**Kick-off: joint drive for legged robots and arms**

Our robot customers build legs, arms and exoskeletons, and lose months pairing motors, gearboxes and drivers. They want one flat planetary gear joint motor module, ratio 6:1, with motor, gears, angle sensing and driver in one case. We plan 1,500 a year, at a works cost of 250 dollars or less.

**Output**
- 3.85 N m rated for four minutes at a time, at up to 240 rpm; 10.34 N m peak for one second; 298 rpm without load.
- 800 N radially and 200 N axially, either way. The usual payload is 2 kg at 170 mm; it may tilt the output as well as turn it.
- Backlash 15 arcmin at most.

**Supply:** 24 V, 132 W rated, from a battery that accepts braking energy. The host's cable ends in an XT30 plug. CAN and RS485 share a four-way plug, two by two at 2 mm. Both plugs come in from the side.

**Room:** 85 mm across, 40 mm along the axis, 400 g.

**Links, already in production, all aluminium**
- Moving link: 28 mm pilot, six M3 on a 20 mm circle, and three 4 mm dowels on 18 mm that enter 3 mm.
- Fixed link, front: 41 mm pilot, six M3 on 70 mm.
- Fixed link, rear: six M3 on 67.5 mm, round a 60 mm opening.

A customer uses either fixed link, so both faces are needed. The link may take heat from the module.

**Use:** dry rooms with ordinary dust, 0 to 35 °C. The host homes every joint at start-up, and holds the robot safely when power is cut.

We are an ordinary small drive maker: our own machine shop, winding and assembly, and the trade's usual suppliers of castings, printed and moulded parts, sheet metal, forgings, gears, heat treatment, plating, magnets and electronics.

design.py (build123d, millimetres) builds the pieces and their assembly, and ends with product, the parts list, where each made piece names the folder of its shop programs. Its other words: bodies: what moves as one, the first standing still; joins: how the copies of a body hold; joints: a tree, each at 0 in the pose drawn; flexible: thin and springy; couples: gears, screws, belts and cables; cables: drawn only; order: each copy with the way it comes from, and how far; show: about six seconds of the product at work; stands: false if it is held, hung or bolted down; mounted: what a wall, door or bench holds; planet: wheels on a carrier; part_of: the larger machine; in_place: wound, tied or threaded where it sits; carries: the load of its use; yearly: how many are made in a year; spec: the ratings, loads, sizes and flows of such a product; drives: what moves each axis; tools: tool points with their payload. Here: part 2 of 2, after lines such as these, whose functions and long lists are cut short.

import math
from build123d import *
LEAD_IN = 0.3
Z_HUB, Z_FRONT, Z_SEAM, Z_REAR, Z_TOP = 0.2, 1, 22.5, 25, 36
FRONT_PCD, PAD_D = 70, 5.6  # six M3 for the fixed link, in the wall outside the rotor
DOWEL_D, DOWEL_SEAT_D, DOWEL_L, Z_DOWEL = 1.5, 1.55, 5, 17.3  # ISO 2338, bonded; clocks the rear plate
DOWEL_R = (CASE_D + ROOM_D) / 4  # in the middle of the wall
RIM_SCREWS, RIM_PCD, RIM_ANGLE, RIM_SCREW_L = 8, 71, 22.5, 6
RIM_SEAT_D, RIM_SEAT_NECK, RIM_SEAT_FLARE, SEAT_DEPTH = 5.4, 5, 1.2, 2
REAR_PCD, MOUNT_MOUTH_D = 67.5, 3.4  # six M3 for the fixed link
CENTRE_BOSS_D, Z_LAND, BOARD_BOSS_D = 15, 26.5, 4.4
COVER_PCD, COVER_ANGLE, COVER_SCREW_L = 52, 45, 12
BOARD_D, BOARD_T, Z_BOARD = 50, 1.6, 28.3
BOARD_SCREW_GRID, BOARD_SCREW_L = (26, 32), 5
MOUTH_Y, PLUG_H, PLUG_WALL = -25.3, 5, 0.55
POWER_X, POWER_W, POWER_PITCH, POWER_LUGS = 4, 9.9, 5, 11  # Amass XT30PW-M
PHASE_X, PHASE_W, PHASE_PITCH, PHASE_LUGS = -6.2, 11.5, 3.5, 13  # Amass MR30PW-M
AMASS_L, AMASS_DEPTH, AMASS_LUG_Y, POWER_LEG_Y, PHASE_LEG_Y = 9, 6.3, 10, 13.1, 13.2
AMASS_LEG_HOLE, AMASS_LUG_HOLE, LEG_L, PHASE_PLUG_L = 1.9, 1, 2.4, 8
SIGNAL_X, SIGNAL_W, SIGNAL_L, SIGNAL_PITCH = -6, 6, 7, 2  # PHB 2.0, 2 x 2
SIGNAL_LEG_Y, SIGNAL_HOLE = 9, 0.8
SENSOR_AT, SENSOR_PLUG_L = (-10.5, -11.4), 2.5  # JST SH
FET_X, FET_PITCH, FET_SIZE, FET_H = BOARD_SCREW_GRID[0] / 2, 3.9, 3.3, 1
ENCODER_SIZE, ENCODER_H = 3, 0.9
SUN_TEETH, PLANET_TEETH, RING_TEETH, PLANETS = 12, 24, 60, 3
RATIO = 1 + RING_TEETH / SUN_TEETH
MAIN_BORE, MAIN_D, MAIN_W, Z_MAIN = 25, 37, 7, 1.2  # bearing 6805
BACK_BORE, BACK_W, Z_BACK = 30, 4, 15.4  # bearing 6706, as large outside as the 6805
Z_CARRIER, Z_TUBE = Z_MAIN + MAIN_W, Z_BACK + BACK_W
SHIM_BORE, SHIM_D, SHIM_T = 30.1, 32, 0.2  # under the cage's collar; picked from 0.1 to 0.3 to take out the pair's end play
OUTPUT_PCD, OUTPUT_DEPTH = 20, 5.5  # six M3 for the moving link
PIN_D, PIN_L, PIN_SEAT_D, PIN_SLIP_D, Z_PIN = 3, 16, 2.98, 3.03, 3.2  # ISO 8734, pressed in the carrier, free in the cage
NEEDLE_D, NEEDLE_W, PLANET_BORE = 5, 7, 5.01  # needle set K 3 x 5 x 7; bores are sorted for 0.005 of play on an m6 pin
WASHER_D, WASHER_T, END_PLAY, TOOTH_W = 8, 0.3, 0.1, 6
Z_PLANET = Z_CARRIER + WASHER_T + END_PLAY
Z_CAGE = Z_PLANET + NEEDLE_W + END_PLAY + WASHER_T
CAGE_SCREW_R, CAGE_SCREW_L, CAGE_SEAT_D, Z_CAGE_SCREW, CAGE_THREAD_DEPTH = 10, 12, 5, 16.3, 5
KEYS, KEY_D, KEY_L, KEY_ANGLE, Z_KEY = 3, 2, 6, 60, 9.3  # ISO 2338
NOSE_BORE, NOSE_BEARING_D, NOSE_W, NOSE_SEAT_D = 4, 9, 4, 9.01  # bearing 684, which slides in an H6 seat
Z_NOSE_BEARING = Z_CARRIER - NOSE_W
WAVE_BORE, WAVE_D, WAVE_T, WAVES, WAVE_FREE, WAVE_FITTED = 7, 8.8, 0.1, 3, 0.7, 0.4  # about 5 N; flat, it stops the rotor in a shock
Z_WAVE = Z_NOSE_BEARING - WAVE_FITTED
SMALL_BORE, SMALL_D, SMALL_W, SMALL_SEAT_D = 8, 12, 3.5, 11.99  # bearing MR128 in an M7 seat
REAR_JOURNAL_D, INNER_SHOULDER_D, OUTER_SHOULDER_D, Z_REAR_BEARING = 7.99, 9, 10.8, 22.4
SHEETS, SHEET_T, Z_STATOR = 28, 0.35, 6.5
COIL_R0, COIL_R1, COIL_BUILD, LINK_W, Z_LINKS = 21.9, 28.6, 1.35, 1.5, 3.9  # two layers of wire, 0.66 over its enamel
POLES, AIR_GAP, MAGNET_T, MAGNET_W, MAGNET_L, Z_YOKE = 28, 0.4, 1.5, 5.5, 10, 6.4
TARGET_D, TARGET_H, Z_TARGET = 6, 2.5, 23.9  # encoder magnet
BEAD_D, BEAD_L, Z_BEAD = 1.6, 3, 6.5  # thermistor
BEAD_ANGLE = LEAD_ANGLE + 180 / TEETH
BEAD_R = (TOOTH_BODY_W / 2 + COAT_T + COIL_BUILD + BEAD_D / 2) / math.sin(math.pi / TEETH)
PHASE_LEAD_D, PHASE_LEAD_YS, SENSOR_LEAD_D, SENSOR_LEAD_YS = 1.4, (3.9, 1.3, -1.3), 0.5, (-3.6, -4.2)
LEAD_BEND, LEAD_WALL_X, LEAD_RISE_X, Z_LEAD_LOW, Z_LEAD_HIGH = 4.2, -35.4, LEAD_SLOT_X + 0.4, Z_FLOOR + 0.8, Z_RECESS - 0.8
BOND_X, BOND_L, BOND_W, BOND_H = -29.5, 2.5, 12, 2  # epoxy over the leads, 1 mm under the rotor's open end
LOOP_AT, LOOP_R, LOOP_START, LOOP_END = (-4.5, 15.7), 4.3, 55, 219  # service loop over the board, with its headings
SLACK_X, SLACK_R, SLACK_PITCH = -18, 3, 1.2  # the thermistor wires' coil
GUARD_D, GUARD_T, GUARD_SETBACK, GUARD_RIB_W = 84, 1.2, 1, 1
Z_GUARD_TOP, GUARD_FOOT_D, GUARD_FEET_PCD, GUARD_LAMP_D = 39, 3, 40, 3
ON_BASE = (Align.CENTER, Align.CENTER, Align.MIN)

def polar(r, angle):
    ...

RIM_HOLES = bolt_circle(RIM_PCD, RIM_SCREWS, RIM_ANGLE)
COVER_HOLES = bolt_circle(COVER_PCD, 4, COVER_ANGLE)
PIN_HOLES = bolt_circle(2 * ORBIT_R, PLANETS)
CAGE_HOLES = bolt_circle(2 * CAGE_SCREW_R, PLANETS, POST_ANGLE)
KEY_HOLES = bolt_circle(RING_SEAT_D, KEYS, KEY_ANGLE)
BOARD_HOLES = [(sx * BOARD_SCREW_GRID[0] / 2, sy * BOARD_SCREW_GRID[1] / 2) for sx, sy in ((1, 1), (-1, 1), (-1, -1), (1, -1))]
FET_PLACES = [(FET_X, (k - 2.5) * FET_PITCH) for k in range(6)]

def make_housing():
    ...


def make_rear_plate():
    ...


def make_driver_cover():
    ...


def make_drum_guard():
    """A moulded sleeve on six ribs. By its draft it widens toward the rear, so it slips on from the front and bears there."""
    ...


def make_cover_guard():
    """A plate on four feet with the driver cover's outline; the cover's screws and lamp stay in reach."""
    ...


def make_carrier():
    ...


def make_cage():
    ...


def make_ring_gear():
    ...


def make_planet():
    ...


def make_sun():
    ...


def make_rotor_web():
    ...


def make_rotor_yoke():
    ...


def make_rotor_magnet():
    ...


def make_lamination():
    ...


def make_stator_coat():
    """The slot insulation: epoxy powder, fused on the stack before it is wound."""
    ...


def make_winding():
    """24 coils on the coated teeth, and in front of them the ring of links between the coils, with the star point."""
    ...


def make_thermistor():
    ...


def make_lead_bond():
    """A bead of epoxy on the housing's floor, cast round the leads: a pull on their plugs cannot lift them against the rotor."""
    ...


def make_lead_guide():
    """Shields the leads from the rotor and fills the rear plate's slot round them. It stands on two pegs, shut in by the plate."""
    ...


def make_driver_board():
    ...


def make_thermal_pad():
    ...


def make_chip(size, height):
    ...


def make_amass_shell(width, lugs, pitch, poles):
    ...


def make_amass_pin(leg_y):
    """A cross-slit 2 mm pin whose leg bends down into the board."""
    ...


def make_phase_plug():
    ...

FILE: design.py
def make_signal_socket():
    from_mouth = (Align.CENTER, Align.MIN, Align.MIN)
    with BuildPart() as socket:
        Box(SIGNAL_W, SIGNAL_L, PLUG_H, align=from_mouth)
        with Locations((0, 0, PLUG_WALL)):
            Box(SIGNAL_W - 1.4, SIGNAL_L - 1.5, PLUG_H - 2 * PLUG_WALL, align=from_mouth, mode=Mode.SUBTRACT)
        Box(3.8, 1.5, PLUG_WALL, align=from_mouth, mode=Mode.SUBTRACT)
        with Locations((0, 0, PLUG_H - PLUG_WALL)):
            Box(2.8, 0.9, PLUG_WALL, align=from_mouth, mode=Mode.SUBTRACT)
            Box(1.2, 4, PLUG_WALL, align=from_mouth, mode=Mode.SUBTRACT)
        with BuildSketch(Plane.YZ):
            Polygon((0, 1.6), (2.7, 2.3), (2.7, 2.6), (0.5, 2.6), (0.5, PLUG_H), (0, PLUG_H), align=None)
        extrude(amount=SIGNAL_W, both=True, mode=Mode.SUBTRACT)
        with Locations((0, 0, PLUG_H / 2)), Locations(Plane.XZ), GridLocations(SIGNAL_PITCH, SIGNAL_PITCH, 2, 2):
            Box(0.5, 0.5, 2 * SIGNAL_L, mode=Mode.SUBTRACT)
    return socket.part


def make_signal_pin(row):
    """A 0.5 mm square pin of the lower (-1) or upper (1) row."""
    y, z = SIGNAL_LEG_Y + row * SIGNAL_PITCH / 2, PLUG_H / 2 + row * SIGNAL_PITCH / 2
    with BuildPart() as pin:
        with BuildSketch(Plane.YZ):
            with Locations((y + 0.25, z + 0.25)):
                Rectangle(y - 1.5, 0.5, align=Align.MAX)
                Rectangle(0.5, z + 0.25 + LEG_L, align=Align.MAX)
        extrude(amount=0.25, both=True)
    return pin.part


def make_sensor_socket():
    with BuildPart() as socket:
        Box(4, 4.25, 2.9, align=(Align.CENTER, Align.MIN, Align.MIN))
        with Locations((0, 0, 0.6)):
            Box(3, 2.8, 1.9, align=(Align.CENTER, Align.MIN, Align.MIN), mode=Mode.SUBTRACT)
    return socket.part


def make_sensor_plug():
    with BuildPart() as plug:
        with Locations((0, 0, 0.1)):
            Box(4, SENSOR_PLUG_L, 2.8, align=(Align.CENTER, Align.MAX, Align.MIN))
        with Locations((0, 0, 0.6)):
            Box(3.04, 2.7, 1.9, align=(Align.CENTER, Align.MIN, Align.MIN))
    return plug.part


# Standard parts

def make_ring(bore, d, width, edge=0):
    with BuildPart() as ring:
        Cylinder(d / 2, width, align=ON_BASE)
        Hole(bore / 2)
        if edge:
            chamfer(ring.edges().filter_by(GeomType.CIRCLE), edge)
    return ring.part


def make_wave_washer():
    """As it sits, squeezed from its free height."""
    rise, steps = (WAVE_FITTED - WAVE_T) / 2, 8 * WAVES
    rims = [Edge.make_spline([Vector(*polar(d / 2, k * 360 / steps), rise * (1 - math.cos(2 * math.pi * WAVES * k / steps))) for k in range(steps)],
                             periodic=True, parameters=list(range(steps + 1))) for d in (WAVE_BORE, WAVE_D)]
    with BuildPart() as washer:
        add(Solid.extrude(Face.make_surface_from_curves(*rims), Vector(0, 0, WAVE_T)))
    return washer.part


def make_pin(d, length, edge):
    with BuildPart() as pin:
        Cylinder(d / 2, length, align=ON_BASE)
        chamfer(pin.edges().filter_by(GeomType.CIRCLE), edge)
    return pin.part


def make_cap_screw(d, length):
    """ISO 4762."""
    head_d, key = {2: (3.8, 1.5), 2.5: (4.5, 2)}[d]
    with BuildPart() as screw:
        Cylinder(head_d / 2, d, align=ON_BASE)
        Cylinder(d / 2, length, align=(Align.CENTER, Align.CENTER, Align.MAX))
        ends = screw.edges().filter_by(GeomType.CIRCLE).sort_by(Axis.Z)
        chamfer([ends[0], ends[-1]], d / 10)
        with BuildSketch(Plane.XY.offset(d)):
            RegularPolygon(key / 2, 6, major_radius=False)
        extrude(amount=-0.55 * d, mode=Mode.SUBTRACT)
    return screw.part


def make_button_screw(length):
    """ISO 7380, M2.5."""
    with BuildPart() as screw:
        with BuildSketch(Plane.XZ):
            with BuildLine():
                Polyline((1.05, 1.4), (0, 1.4), (0, -length), (0.95, -length), (1.25, 0.3 - length), (1.25, 0), (2.35, 0), (2.35, 0.25))
                RadiusArc((1.05, 1.4), (2.35, 0.25), 2.6)
            make_face()
        revolve(axis=Axis.Z)
        with BuildSketch(Plane.XY.offset(1.4)):
            RegularPolygon(1.5 / 2, 6, major_radius=False)
        extrude(amount=-1, mode=Mode.SUBTRACT)
    return screw.part


Z_PARTS = Z_BOARD + BOARD_T
AT_POWER = Location((POWER_X, MOUTH_Y, Z_PARTS))
AT_SIGNAL = Location((SIGNAL_X, MOUTH_Y, Z_PARTS))
AT_PHASE = Location((PHASE_X, 0, Z_PARTS), -90)
AT_SENSOR = Location((*SENSOR_AT, Z_PARTS), -90)

if __name__ == "__main__":
    lamination, magnet, planet = make_lamination(), make_rotor_magnet(), make_planet()
    planet_pin, washer = make_pin(PIN_D, PIN_L, LEAD_IN), make_ring(PIN_D + 0.1, WASHER_D, WASHER_T)
    needles = make_ring(PIN_D + 0.01, NEEDLE_D, NEEDLE_W, 0.1)
    dowel, ring_key = make_pin(DOWEL_D, DOWEL_L, DOWEL_D / 10), make_pin(KEY_D, KEY_L, KEY_D / 10)
    rim_screw, cage_screw = make_button_screw(RIM_SCREW_L), make_cap_screw(2.5, CAGE_SCREW_L)
    cover_screw, board_screw = make_cap_screw(2, COVER_SCREW_L), make_cap_screw(2, BOARD_SCREW_L)
    mosfet, power_pin, phase_pin = make_chip(FET_SIZE, FET_H), make_amass_pin(POWER_LEG_Y), make_amass_pin(PHASE_LEG_Y)
    lower_pin, upper_pin = make_signal_pin(-1), make_signal_pin(1)
    assembly = Compound(children=[
        Location() * make_housing(),  # Housing-1
        Location() * make_rear_plate(),  # Rear plate-1
        Location() * make_driver_cover(),  # Driver cover-1
        Location() * make_drum_guard(),  # Drum guard-1
        Location() * make_cover_guard(),  # Cover guard-1
        Location((DOWEL_R, 0, Z_DOWEL)) * dowel,  # Dowel-1
        *[Location((x, y, Z_REAR - SEAT_DEPTH)) * rim_screw for x, y in RIM_HOLES],  # Rim screw
        *[Location((x, y, Z_TOP - SEAT_DEPTH)) * cover_screw for x, y in COVER_HOLES],  # Cover screw
        Location((0, 0, Z_MAIN)) * make_ring(29.2, MAIN_D, MAIN_W, 0.3),  # Output bearing outer-1
        Location((0, 0, Z_MAIN)) * make_ring(MAIN_BORE, 28.8, MAIN_W, 0.3),  # Output bearing inner-1
        Location() * make_ring_gear(),  # Ring gear-1
        *[Location((x, y, Z_KEY)) * ring_key for x, y in KEY_HOLES],  # Ring key
        Location((0, 0, Z_BACK)) * make_ring(32.4, MAIN_D, BACK_W, 0.2),  # Cage bearing outer-1
        Location((0, 0, Z_BACK)) * make_ring(BACK_BORE, 32.2, BACK_W, 0.2),  # Cage bearing inner-1
        Location((0, 0, Z_TUBE)) * make_ring(SHIM_BORE, SHIM_D, SHIM_T),  # Shim-1
        Location() * make_carrier(),  # Carrier-1
        Location() * make_cage(),  # Cage-1
        *[Location((x, y, Z_CAGE_SCREW)) * cage_screw for x, y in CAGE_HOLES],  # Cage screw
        *[Location((x, y, Z_PIN)) * planet_pin for x, y in PIN_HOLES],  # Planet pin
        *[Location((x, y, z)) * washer for z in (Z_CARRIER, Z_CAGE - WASHER_T) for x, y in PIN_HOLES],  # Thrust washer
        *[Location((x, y, Z_PLANET)) * needles for x, y in PIN_HOLES],  # Needle bearing
        *[Location((x, y, Z_PLANET), 180 / PLANET_TEETH) * planet for x, y in PIN_HOLES],  # Planet gear
        Location() * make_sun(),  # Sun gear-1
        Location() * make_rotor_web(),  # Rotor web-1
        Location((0, 0, Z_YOKE)) * make_rotor_yoke(),  # Rotor yoke-1
        *[Location((0, 0, Z_YOKE), k * 360 / POLES) * magnet for k in range(POLES)],  # Rotor magnet
        Location((0, 0, Z_TARGET)) * make_pin(TARGET_D, TARGET_H, 0.2),  # Encoder magnet-1
        Location((0, 0, Z_WAVE)) * make_wave_washer(),  # Wave washer-1
        Location((0, 0, Z_NOSE_BEARING)) * make_ring(5.8, NOSE_BEARING_D, NOSE_W, 0.15),  # Sun bearing outer-1
        Location((0, 0, Z_NOSE_BEARING)) * make_ring(NOSE_BORE, 5.6, NOSE_W, 0.15),  # Sun bearing inner-1
        Location((0, 0, Z_REAR_BEARING)) * make_ring(9.6, SMALL_D, SMALL_W, 0.15),  # Rotor bearing outer-1
        Location((0, 0, Z_REAR_BEARING)) * make_ring(SMALL_BORE, 9.4, SMALL_W, 0.15),  # Rotor bearing inner-1
        *[Location((0, 0, Z_STATOR + k * SHEET_T)) * lamination for k in range(SHEETS)],  # Stator lamination
        Location() * make_stator_coat(),  # Stator coat-1
        Location() * make_winding(),  # Stator winding-1
        Location((*polar(BEAD_R, BEAD_ANGLE), Z_BEAD)) * make_thermistor(),  # Thermistor-1
        Location() * make_lead_bond(),  # Lead bond-1
        Location() * make_lead_guide(),  # Lead guide-1
        Location((0, 0, Z_BOARD)) * make_driver_board(),  # Driver board-1
        *[Location((x, y, Z_PARTS)) * board_screw for x, y in BOARD_HOLES],  # Board screw
        *[Location((x, y, Z_BOARD)) * mosfet for x, y in FET_PLACES],  # MOSFET
        Location((0, 0, Z_BOARD)) * make_chip(ENCODER_SIZE, ENCODER_H),  # Encoder chip-1
        Location((FET_X, 0, Z_LAND)) * make_thermal_pad(),  # Thermal pad-1
        AT_POWER * make_amass_shell(POWER_W, POWER_LUGS, POWER_PITCH, 2),  # Power connector-1
        *[AT_POWER * Pos(s * POWER_PITCH / 2) * power_pin for s in (-1, 1)],  # Power contact
        AT_SIGNAL * make_signal_socket(),  # Signal socket-1
        *[AT_SIGNAL * Pos(s * SIGNAL_PITCH / 2) * lower_pin for s in (-1, 1)],  # CAN contact
        *[AT_SIGNAL * Pos(s * SIGNAL_PITCH / 2) * upper_pin for s in (-1, 1)],  # RS485 contact
        AT_PHASE * make_amass_shell(PHASE_W, PHASE_LUGS, PHASE_PITCH, 3),  # Phase socket-1
        *[AT_PHASE * Pos(s * PHASE_PITCH) * phase_pin for s in (-1, 0, 1)],  # Phase contact
        AT_PHASE * make_phase_plug(),  # Phase plug-1
        AT_SENSOR * make_sensor_socket(),  # Thermistor socket-1
        AT_SENSOR * make_sensor_plug(),  # Thermistor plug-1
    ])


def copies(name, count, first=1):
    return [f"{name}-{k}" for k in range(first, first + count)]


def on_turn(centre, r, heading, z, climb=0):
    """Place and direction of a lead that circles a centre to the left."""
    dx, dy = polar(r, heading - 90)
    return [centre[0] + dx, centre[1] + dy, z], [*polar(1, heading), climb]


def lead(d, finish, start, y, slack):
    """From the winding through the bond under the rotor, along a groove of the guide, up past the board's edge, and through its slack to a plug."""
    bend, z_low, z_under, x_wall, x_slot = LEAD_BEND, Z_LEAD_LOW, Z_LEAD_HIGH, LEAD_WALL_X, LEAD_RISE_X
    out, up, inward = [-1, 0, 0], [0, 0, 1], [1, 0, 0]
    way = [start, ([BOND_X, y, z_low], out),
           ([x_wall + bend, y, z_low], out), ([x_wall, y, z_low + bend], up), ([x_wall, y, z_under - bend], up),
           ([x_wall + bend, y, z_under], inward), ([x_slot - bend, y, z_under], inward), ([x_slot, y, z_under + bend], up), *slack]
    return {"d": d, "finish": finish, "through": [["case", point, direction] for point, direction in way]}


def service_loop(k):
    """The k-th phase lead from the inside: 60 to 85 mm of slack that climb in one turn over the board and cross themselves to the plug."""
    r, x_plug, y_plug, z_plug = LOOP_R + k * PHASE_LEAD_D, PHASE_X - PHASE_PLUG_L, (1 - k) * PHASE_PITCH, Z_PARTS + PLUG_H / 2
    (dx, dy), back, last, z_over = polar(LEAD_BEND, LOOP_START), (x_plug, PHASE_PITCH + LOOP_R), (x_plug, y_plug + r), z_plug + 0.8
    return [([LEAD_RISE_X + dx, PHASE_LEAD_YS[k] + dy, Z_LEAD_HIGH + 2 * LEAD_BEND], [dx, dy, 0]),
            on_turn(LOOP_AT, r, 0, z_plug - 0.6, 0.1), on_turn(LOOP_AT, r, 90, z_plug + 0.4, 0.1), on_turn(LOOP_AT, r, 180, z_over),
            on_turn(LOOP_AT, r, LOOP_END, z_over), on_turn(back, r, LOOP_END, z_over), on_turn(back, r, 260, z_over),
            on_turn(last, r, 300, z_over - 0.3, -0.12), on_turn(last, r, 360, z_plug)]


def sensor_coil(side):
    """A thermistor wire's slack: two turns that wind down to its plug."""
    centre, z = (SLACK_X, SENSOR_AT[1] + SLACK_R), Z_PARTS + 1.5
    turns = [on_turn(centre, SLACK_R, heading, z + SLACK_PITCH * (2 - heading / 360 + side / 4)) for heading in (-45, *range(0, 721, 90))]
    return [*turns, ([SENSOR_AT[0] - SENSOR_PLUG_L, SENSOR_AT[1] + 0.5 * side, z], [1, 0, 0])]


REAR, FRONT = [0, 0, 1], [0, 0, -1]
LAMINATIONS, MAGNETS = copies("Stator lamination", SHEETS), copies("Rotor magnet", POLES)
POWER_CONTACTS, PHASE_CONTACTS = copies("Power contact", 2), copies("Phase contact", 3)
SIGNAL_CONTACTS = copies("CAN contact", 2) + copies("RS485 contact", 2)
ANODISED = "black anodised"
XT30 = "Amass XT30PW-M right-angle power connector, 15 A, 30 A peak"
MR30 = "Amass MR30PW-M right-angle 3-pole connector, 15 A, 30 A peak"
FET_TYPE = "ISZ053N08NM6 80V 5.3mOhm"  # PQFN 3.3 x 3.3, junction to 175 C
PHB = "PHB 2.0 right-angle signal connector, 2 x 2"
RING_KEYS = copies("Ring key", KEYS)
THIN_BEARING = "ball bearing 6706-2RS 30 x 37 x 4"
MR128 = "ball bearing MR128ZZ 8 x 12 x 3.5"

product = {
    "name": "Planetary joint motor module 6010, 6:1",
    "yearly": 1500,
    "pieces": {
        "Housing": {"folder": "housing", "material": "aluminium 6061-T6", "finish": ANODISED},
        "Rear plate": {"folder": "rear_plate", "material": "aluminium 6061-T6", "finish": ANODISED},
        "Driver cover": {"folder": "driver_cover", "material": "aluminium 6061-T6", "finish": ANODISED},
        "Carrier": {"folder": "carrier", "material": "aluminium 7075-T6", "finish": "aluminium"},
        "Cage": {"folder": "cage", "material": "aluminium 7075-T6", "finish": "aluminium"},
        "Ring gear": {"folder": "ring_gear", "material": "alloy steel 42CrMo4", "finish": "steel"},
        "Planet gear": {"folder": "planet", "material": "case-hardening steel 16MnCr5", "finish": "steel"},
        "Sun gear": {"folder": "sun", "material": "case-hardening steel 16MnCr5", "finish": "steel"},
        "Rotor web": {"folder": "rotor_web", "material": "aluminium 7075-T6", "finish": "aluminium"},
        "Rotor yoke": {"folder": "rotor_yoke", "material": "mild steel S235", "finish": "zinc steel"},
        "Stator lamination": {"folder": "lamination", "material": "electrical steel M270-35A", "finish": "steel"},
        "Driver board": {"folder": "driver_board", "material": "FR4", "finish": "#10241a plastic"},
        "Lead guide": {"folder": "lead_guide", "material": "PA6-GF30", "finish": "black plastic"},
        "Thermal pad": {"folder": "thermal_pad", "material": "silicone", "finish": "#7fa6c9 rubber"},
        "Drum guard": {"folder": "drum_guard", "material": "PA6-GF30", "finish": "black plastic"},
        "Cover guard": {"folder": "cover_guard", "material": "PA6-GF30", "finish": "black plastic"},
        "Stator winding": {"bought": "enamelled copper wire 0.6 mm, motor winding of 24 coils x 17 turns in star, 24 V 5.5 A",
                           "material": "copper", "finish": "copper", "grams": 33},
        "Stator coat": {"bought": "epoxy resin powder for slot insulation, class H, fused 0.2 thick", "material": "resin", "finish": "#2f7d4f plastic",
                        "grams": 2.2},
        "Lead bond": {"bought": "epoxy resin paste for 180 C, one bead", "material": "resin", "finish": "grey plastic", "grams": 0.07},
        "Rotor magnet": {"bought": "NdFeB N45SH arc magnet 10 x 5.5 x 1.5", "material": "steel", "finish": "nickel",
                         "grams": 0.62},
        "Encoder magnet": {"bought": "MAGNET 6x2.5"},  # magnetised across its diameter
        "Thermistor": {"bought": "NTC thermistor 10 k, 1.6 mm bead", "material": "glass", "finish": "black plastic", "grams": 0.05},
        "Output bearing outer": {"bought": "BEARING 6805", "grams": 14},
        "Output bearing inner": {"bought": "BEARING 6805", "grams": 7},
        "Rotor bearing outer": {"bought": MR128, "material": "bearing steel 100Cr6", "finish": "steel", "grams": 0.6},
        "Rotor bearing inner": {"bought": MR128, "material": "bearing steel 100Cr6", "finish": "steel", "grams": 0.4},
        "Cage bearing outer": {"bought": THIN_BEARING, "material": "bearing steel 100Cr6", "finish": "steel", "grams": 4.5},
        "Cage bearing inner": {"bought": THIN_BEARING, "material": "bearing steel 100Cr6", "finish": "steel", "grams": 3},
        "Sun bearing outer": {"bought": "BEARING 684", "grams": 0.65},  # ZZ
        "Sun bearing inner": {"bought": "BEARING 684", "grams": 0.35},
        "Shim": {"bought": "shim washer 30 x 32 x 0.2", "material": "spring steel", "finish": "steel", "grams": 0.15},
        "Wave washer": {"bought": f"wave spring washer {WAVE_BORE} x {WAVE_D} x {WAVE_T} for bearing preload, free height {WAVE_FREE}",
                        "material": "spring steel", "finish": "steel", "grams": 0.02, "flexible": True},
        "Needle bearing": {"bought": "needle roller bearing K3x5x7 TN", "material": "bearing steel 100Cr6", "finish": "steel", "grams": 0.3},
        "Thrust washer": {"bought": "hardened thrust washer 3 x 8 x 0.3", "material": "spring steel", "finish": "steel", "grams": 0.1},
        "Planet pin": {"bought": "hardened and ground dowel pin ISO 8734 3 x 16", "material": "bearing steel 100Cr6", "finish": "steel", "grams": 0.9},
        "Dowel": {"bought": f"ISO2338 {DOWEL_D}x{DOWEL_L}"},
        "Ring key": {"bought": f"ISO2338 {KEY_D}x{KEY_L}"},
        "Rim screw": {"bought": f"ISO7380 M2.5x{RIM_SCREW_L}", "finish": "blackened steel"},
        "Cover screw": {"bought": f"ISO4762 M2x{COVER_SCREW_L}", "finish": "stainless steel"},
        "Board screw": {"bought": f"ISO4762 M2x{BOARD_SCREW_L}", "finish": "blackened steel"},
        "Cage screw": {"bought": f"ISO4762 M2.5x{CAGE_SCREW_L}", "finish": "blackened steel"},
        "MOSFET": {"bought": f"MOSFET {FET_TYPE}", "finish": "black plastic", "grams": 0.04},
        "Encoder chip": {"bought": "MA730 14-bit magnetic angle sensor chip, 3.3 V", "finish": "black plastic", "grams": 0.03},
        "Power connector": {"bought": XT30, "material": "PA6", "finish": "#f5a716 plastic", "grams": 0.4},
        "Power contact": {"bought": XT30, "material": "brass C360", "finish": "gold", "grams": 0.4},
        "Signal socket": {"bought": PHB, "material": "PA6", "finish": "#f1ede0 plastic", "grams": 0.15},
        "CAN contact": {"bought": PHB, "material": "brass C260", "finish": "tin", "grams": 0.02},
        "RS485 contact": {"bought": PHB, "material": "brass C260", "finish": "tin", "grams": 0.03},
        "Phase socket": {"bought": MR30, "material": "PA6", "finish": "black plastic", "grams": 0.4},
        "Phase contact": {"bought": MR30, "material": "brass C360", "finish": "gold", "grams": 0.4},
        "Phase plug": {"bought": "Amass MR30-FB 3-pole cable plug, 15 A, 30 A peak", "material": "PA6", "finish": "black plastic", "grams": 1.2},
        "Thermistor socket": {"bought": "JST SM02B-SRSS 2-pole connector", "material": "PA6", "finish": "#f1ede0 plastic", "grams": 0.06},
        "Thermistor plug": {"bought": "JST SHR-02V 2-pole cable plug", "material": "PA6", "finish": "white plastic", "grams": 0.04},
    },
    "bodies": {
        "case": ["Housing-1"],
        "output": ["Carrier-1", "Cage-1", "Output bearing inner-1", "Cage bearing inner-1", "Shim-1", "Sun bearing outer-1", "Wave washer-1",
                   *copies("Cage screw", PLANETS), *copies("Planet pin", PLANETS), *copies("Thrust washer", 2 * PLANETS)],
        "rotor": ["Rotor web-1", "Rotor yoke-1", "Sun gear-1", "Encoder magnet-1", *MAGNETS, "Sun bearing inner-1", "Rotor bearing inner-1"],
        **{f"planet {k}": [f"Planet gear-{k}", f"Needle bearing-{k}"] for k in range(1, PLANETS + 1)},
    },
    "joins": [
        ["Output bearing outer-1", "Housing-1", "press"], ["Output bearing inner-1", "Carrier-1", "press"],
        ["Cage bearing outer-1", "Housing-1", "press"], ["Dowel-1", "Housing-1", "glue"],
        ["Ring gear-1", "Housing-1", "glue"],  # retaining compound for 180 C, which also beds the keys
        *[[pin, "Carrier-1", "press"] for pin in copies("Planet pin", PLANETS)],
        ["Rotor bearing outer-1", "Rear plate-1", "press"],
        ["Sun gear-1", "Rotor web-1", "press"], ["Rotor yoke-1", "Rotor web-1", "press"], ["Encoder magnet-1", "Rotor web-1", "glue"],
        *[[magnet, "Rotor yoke-1", "glue"] for magnet in MAGNETS],
        # Each sheet is bonded to the next, and the whole stack's bore to the tube
        *[[upper, lower, "glue"] for upper, lower in zip(LAMINATIONS, ["Housing-1", *LAMINATIONS])],
        ["Stator coat-1", LAMINATIONS[-1], "glue"],  # fused to every sheet
        ["Stator winding-1", "Stator coat-1", "glue"],  # wound round the teeth and varnished
        ["Thermistor-1", "Stator winding-1", "glue"], ["Lead bond-1", "Housing-1", "glue"],
        ["Thermal pad-1", "Rear plate-1", "glue"],  # its self-adhesive face
        ["Drum guard-1", "Housing-1", "glue"], ["Cover guard-1", "Driver cover-1", "glue"],  # silicone adhesive
        *[[part, "Driver board-1", "solder"] for part in
          [*copies("MOSFET", 6), "Encoder chip-1", "Thermistor socket-1", *POWER_CONTACTS, *PHASE_CONTACTS, *SIGNAL_CONTACTS]],
        # Both plugs are held by their sprung contacts, and pull off by hand
        ["Phase plug-1", "Phase contact-2", "press"], ["Thermistor plug-1", "Thermistor socket-1", "press"],
    ],
    "joints": [
        {"name": "output", "type": "hinge", "on": "case", "moves": "output", "at": [0, 0, Z_MAIN + MAIN_W / 2], "axis": REAR},
        {"name": "rotor", "type": "hinge", "on": "case", "moves": "rotor", "at": [0, 0, Z_REAR_BEARING + SMALL_W / 2], "axis": REAR},
        *[{"name": f"planet {k}", "type": "hinge", "on": "output", "moves": f"planet {k}", "at": [x, y, Z_PLANET + NEEDLE_W / 2], "axis": REAR}
          for k, (x, y) in enumerate(PIN_HOLES, 1)],
    ],
    "couples": [
        *[{"follows": f"planet {k}", "drive": "output", "ratio": -RING_TEETH / PLANET_TEETH, "between": [f"Planet gear-{k}", "Ring gear-1"], "planet": True}
          for k in range(1, PLANETS + 1)],
        {"follows": "rotor", "drive": "output", "ratio": RATIO, "between": ["Sun gear-1", "Planet gear-1"], "planet": True},
    ],
    "drives": [{"joint": "output", "by": ["Stator winding-1", "Rotor magnet-1"], "rated": 3.85, "peak": 10.34, "speed": 298 * 6, "brake": False}],
    "tools": [{"on": "Carrier-1", "at": [0, 0, 0], "payload_kg": 2}],
    # Rails: VBUS, 24 V (12 to 40) from the host through the XT30, 5.5 A rated; the host fuses it, and its stop button cuts it.
    #   10 V, 30 mA from a step-down converter, for the gate drivers; 3.3 V, 200 mA from a second one, for the logic.
    # Motor: three half bridges of 80 V MOSFETs, 5.5 A rated and 19.57 A peak (amplitudes), through the MR30 and three AWG 20 FEP leads.
    # Braking: energy goes back to the supply. If VBUS passes 42 V, the low sides short the winding, which takes the energy;
    #   a 600 W clamp holds the rail until they do.
    # Thermistor: two AWG 30 wires and the JST SH plug, to a divider on an analogue input. It lags, so peaks are timed by I2t, 2 s at most.
    # Encoder: on the board, by SPI; it reads the rotor, so the host homes the joint. There is no brake and no fan.
    # CAN and RS485: at the signal socket, terminated by the host.
    # Heat: the winding's 13 W (17 W hot) at rated current leave by tube and front face into the host's link; unmounted, the rating is short-time.
    "cables": [
        *[lead(PHASE_LEAD_D, f"{colour} plastic", ([-COIL_R0 - LINK_W, y, Z_LEAD_LOW], [-1, 0, 0]), y, service_loop(k))
          for k, (colour, y) in enumerate(zip(("blue", "red", "yellow"), PHASE_LEAD_YS))],
        *[lead(SENSOR_LEAD_D, "white plastic", ([*polar(BEAD_R, BEAD_ANGLE - 0.6 * side), Z_BEAD], FRONT), y, sensor_coil(side))
          for side, y in zip((1, -1), SENSOR_LEAD_YS)],
    ],
    # Every screw goes in with thread locker; magnets and stator are bonded with epoxy for 180 C; gears and needles are greased.
    "order": [
        {"put": ["Housing-1"]},
        {"put": ["Dowel-1"], "from": REAR, "travel": 10},
        {"put": ["Ring gear-1"], "from": REAR, "travel": 25},
        # The ring still turns in its wet compound, until its grooves take the keys
        {"put": RING_KEYS, "from": REAR, "travel": 20},
        {"group": "carrier", "steps": [
            {"put": ["Carrier-1"]},
            {"put": ["Output bearing outer-1", "Output bearing inner-1"], "from": REAR, "travel": 15},
            {"put": copies("Planet pin", PLANETS), "from": REAR, "travel": 15},
            {"put": ["Wave washer-1"], "from": REAR, "travel": 20},
            {"put": ["Sun bearing outer-1", "Sun bearing inner-1"], "from": REAR, "travel": 20}]},
        {"put": ["@carrier"], "from": FRONT, "travel": 25},
        {"put": copies("Thrust washer", PLANETS), "from": REAR, "travel": 20},
        {"put": copies("Needle bearing", PLANETS), "from": REAR, "travel": 20},
        {"put": copies("Planet gear", PLANETS), "from": REAR, "travel": 20},
        {"put": copies("Thrust washer", PLANETS, PLANETS + 1), "from": REAR, "travel": 15},
        {"put": ["Cage bearing outer-1", "Cage bearing inner-1"], "from": REAR, "travel": 15},
        {"put": ["Shim-1"], "from": REAR, "travel": 10},
        {"put": ["Cage-1"], "from": REAR, "travel": 20},
        {"put": copies("Cage screw", PLANETS), "from": REAR, "travel": 25},
        {"group": "stator", "steps": [
            {"put": LAMINATIONS[:1]},
            *[{"put": [sheet], "from": REAR, "travel": 5} for sheet in LAMINATIONS[1:]],
            {"put": ["Stator coat-1"], "in_place": "poured"},  # dipped hot in the powder
            {"put": ["Stator winding-1"], "in_place": "wound"},
            {"put": ["Thermistor-1"], "from": FRONT, "travel": 10}]},
        {"put": ["@stator"], "from": REAR, "travel": 25},
        {"put": ["Lead bond-1"], "in_place": "poured"},  # cures with the stator's bond, before the rotor goes in
        {"group": "rotor", "steps": [
            {"put": ["Rotor web-1"]},
            {"put": ["Sun gear-1"], "from": FRONT, "travel": 15},
            {"put": ["Rotor yoke-1"], "from": FRONT, "travel": 15},
            {"put": MAGNETS, "from": FRONT, "travel": 15},
            {"put": ["Encoder magnet-1"], "from": REAR, "travel": 10}]},
        # Let down on three jacking screws, which then come out; the leads stand in their bay
        {"put": ["@rotor"], "from": REAR, "travel": 30},
        {"put": ["Lead guide-1"], "from": REAR, "travel": 25},
        {"group": "rear plate", "steps": [
            {"put": ["Rear plate-1"]},
            {"put": ["Rotor bearing outer-1", "Rotor bearing inner-1"], "from": FRONT, "travel": 10}]},
        # Both plugs are passed through the slot first, while the plate is held 40 mm up
        {"put": ["@rear plate"], "from": REAR, "travel": 20},
        {"put": copies("Rim screw", RIM_SCREWS), "from": REAR, "travel": 15},
        {"put": ["Thermal pad-1"], "from": REAR, "travel": 10},
        {"group": "driver", "steps": [
            {"put": ["Driver board-1"]},
            {"put": [*copies("MOSFET", 6), "Encoder chip-1"], "from": FRONT, "travel": 5},
            {"put": ["Thermistor socket-1"], "from": REAR, "travel": 10},
            {"put": ["Power connector-1", *POWER_CONTACTS], "from": REAR, "travel": 10},
            {"put": ["Signal socket-1", *SIGNAL_CONTACTS], "from": REAR, "travel": 10},
            {"put": ["Phase socket-1", *PHASE_CONTACTS], "from": REAR, "travel": 10}]},
        {"put": ["@driver"], "from": REAR, "travel": 15},
        {"put": copies("Board screw", 4), "from": REAR, "travel": 15},
        {"put": ["Phase plug-1"], "path": [[-7, 0, 0], [0, 0, 10]]},
        {"put": ["Thermistor plug-1"], "path": [[-3.5, 0, 0], [0, 0, 8]]},
        {"put": ["Driver cover-1"], "from": REAR, "travel": 15},
        {"put": copies("Cover screw", 4), "from": REAR, "travel": 20},
        {"put": ["Cover guard-1"], "from": REAR, "travel": 10},
        {"put": ["Drum guard-1"], "from": FRONT, "travel": 30},
    ],
    "show": [{"move": {"output": 90}, "seconds": 1.5}, {"move": {"output": -45}, "seconds": 1.5},
             {"move": {"output": 360}, "seconds": 3, "steady": True}],
    "stands": False,
    "mounted": ["Housing-1"],
    "part_of": "legged robot or robot arm",
    "carries": [{"on": ["Carrier-1"], "newtons": 800, "way": [1, 0, 0]}, *[{"on": ["Carrier-1"], "newtons": 200, "way": way} for way in (REAR, FRONT)]],
    "spec": {"size": [GUARD_D, GUARD_D, Z_GUARD_TOP], "grams": 332, "volts": 24, "watts": 132,
             "loads": [{"joint": "output", "newton_metres": 10.34}],
             "mates": [["Carrier-1", f"PCD {OUTPUT_PCD}"], ["Housing-1", f"PCD {FRONT_PCD}"], ["Rear plate-1", f"PCD {REAR_PCD}"]]},
}
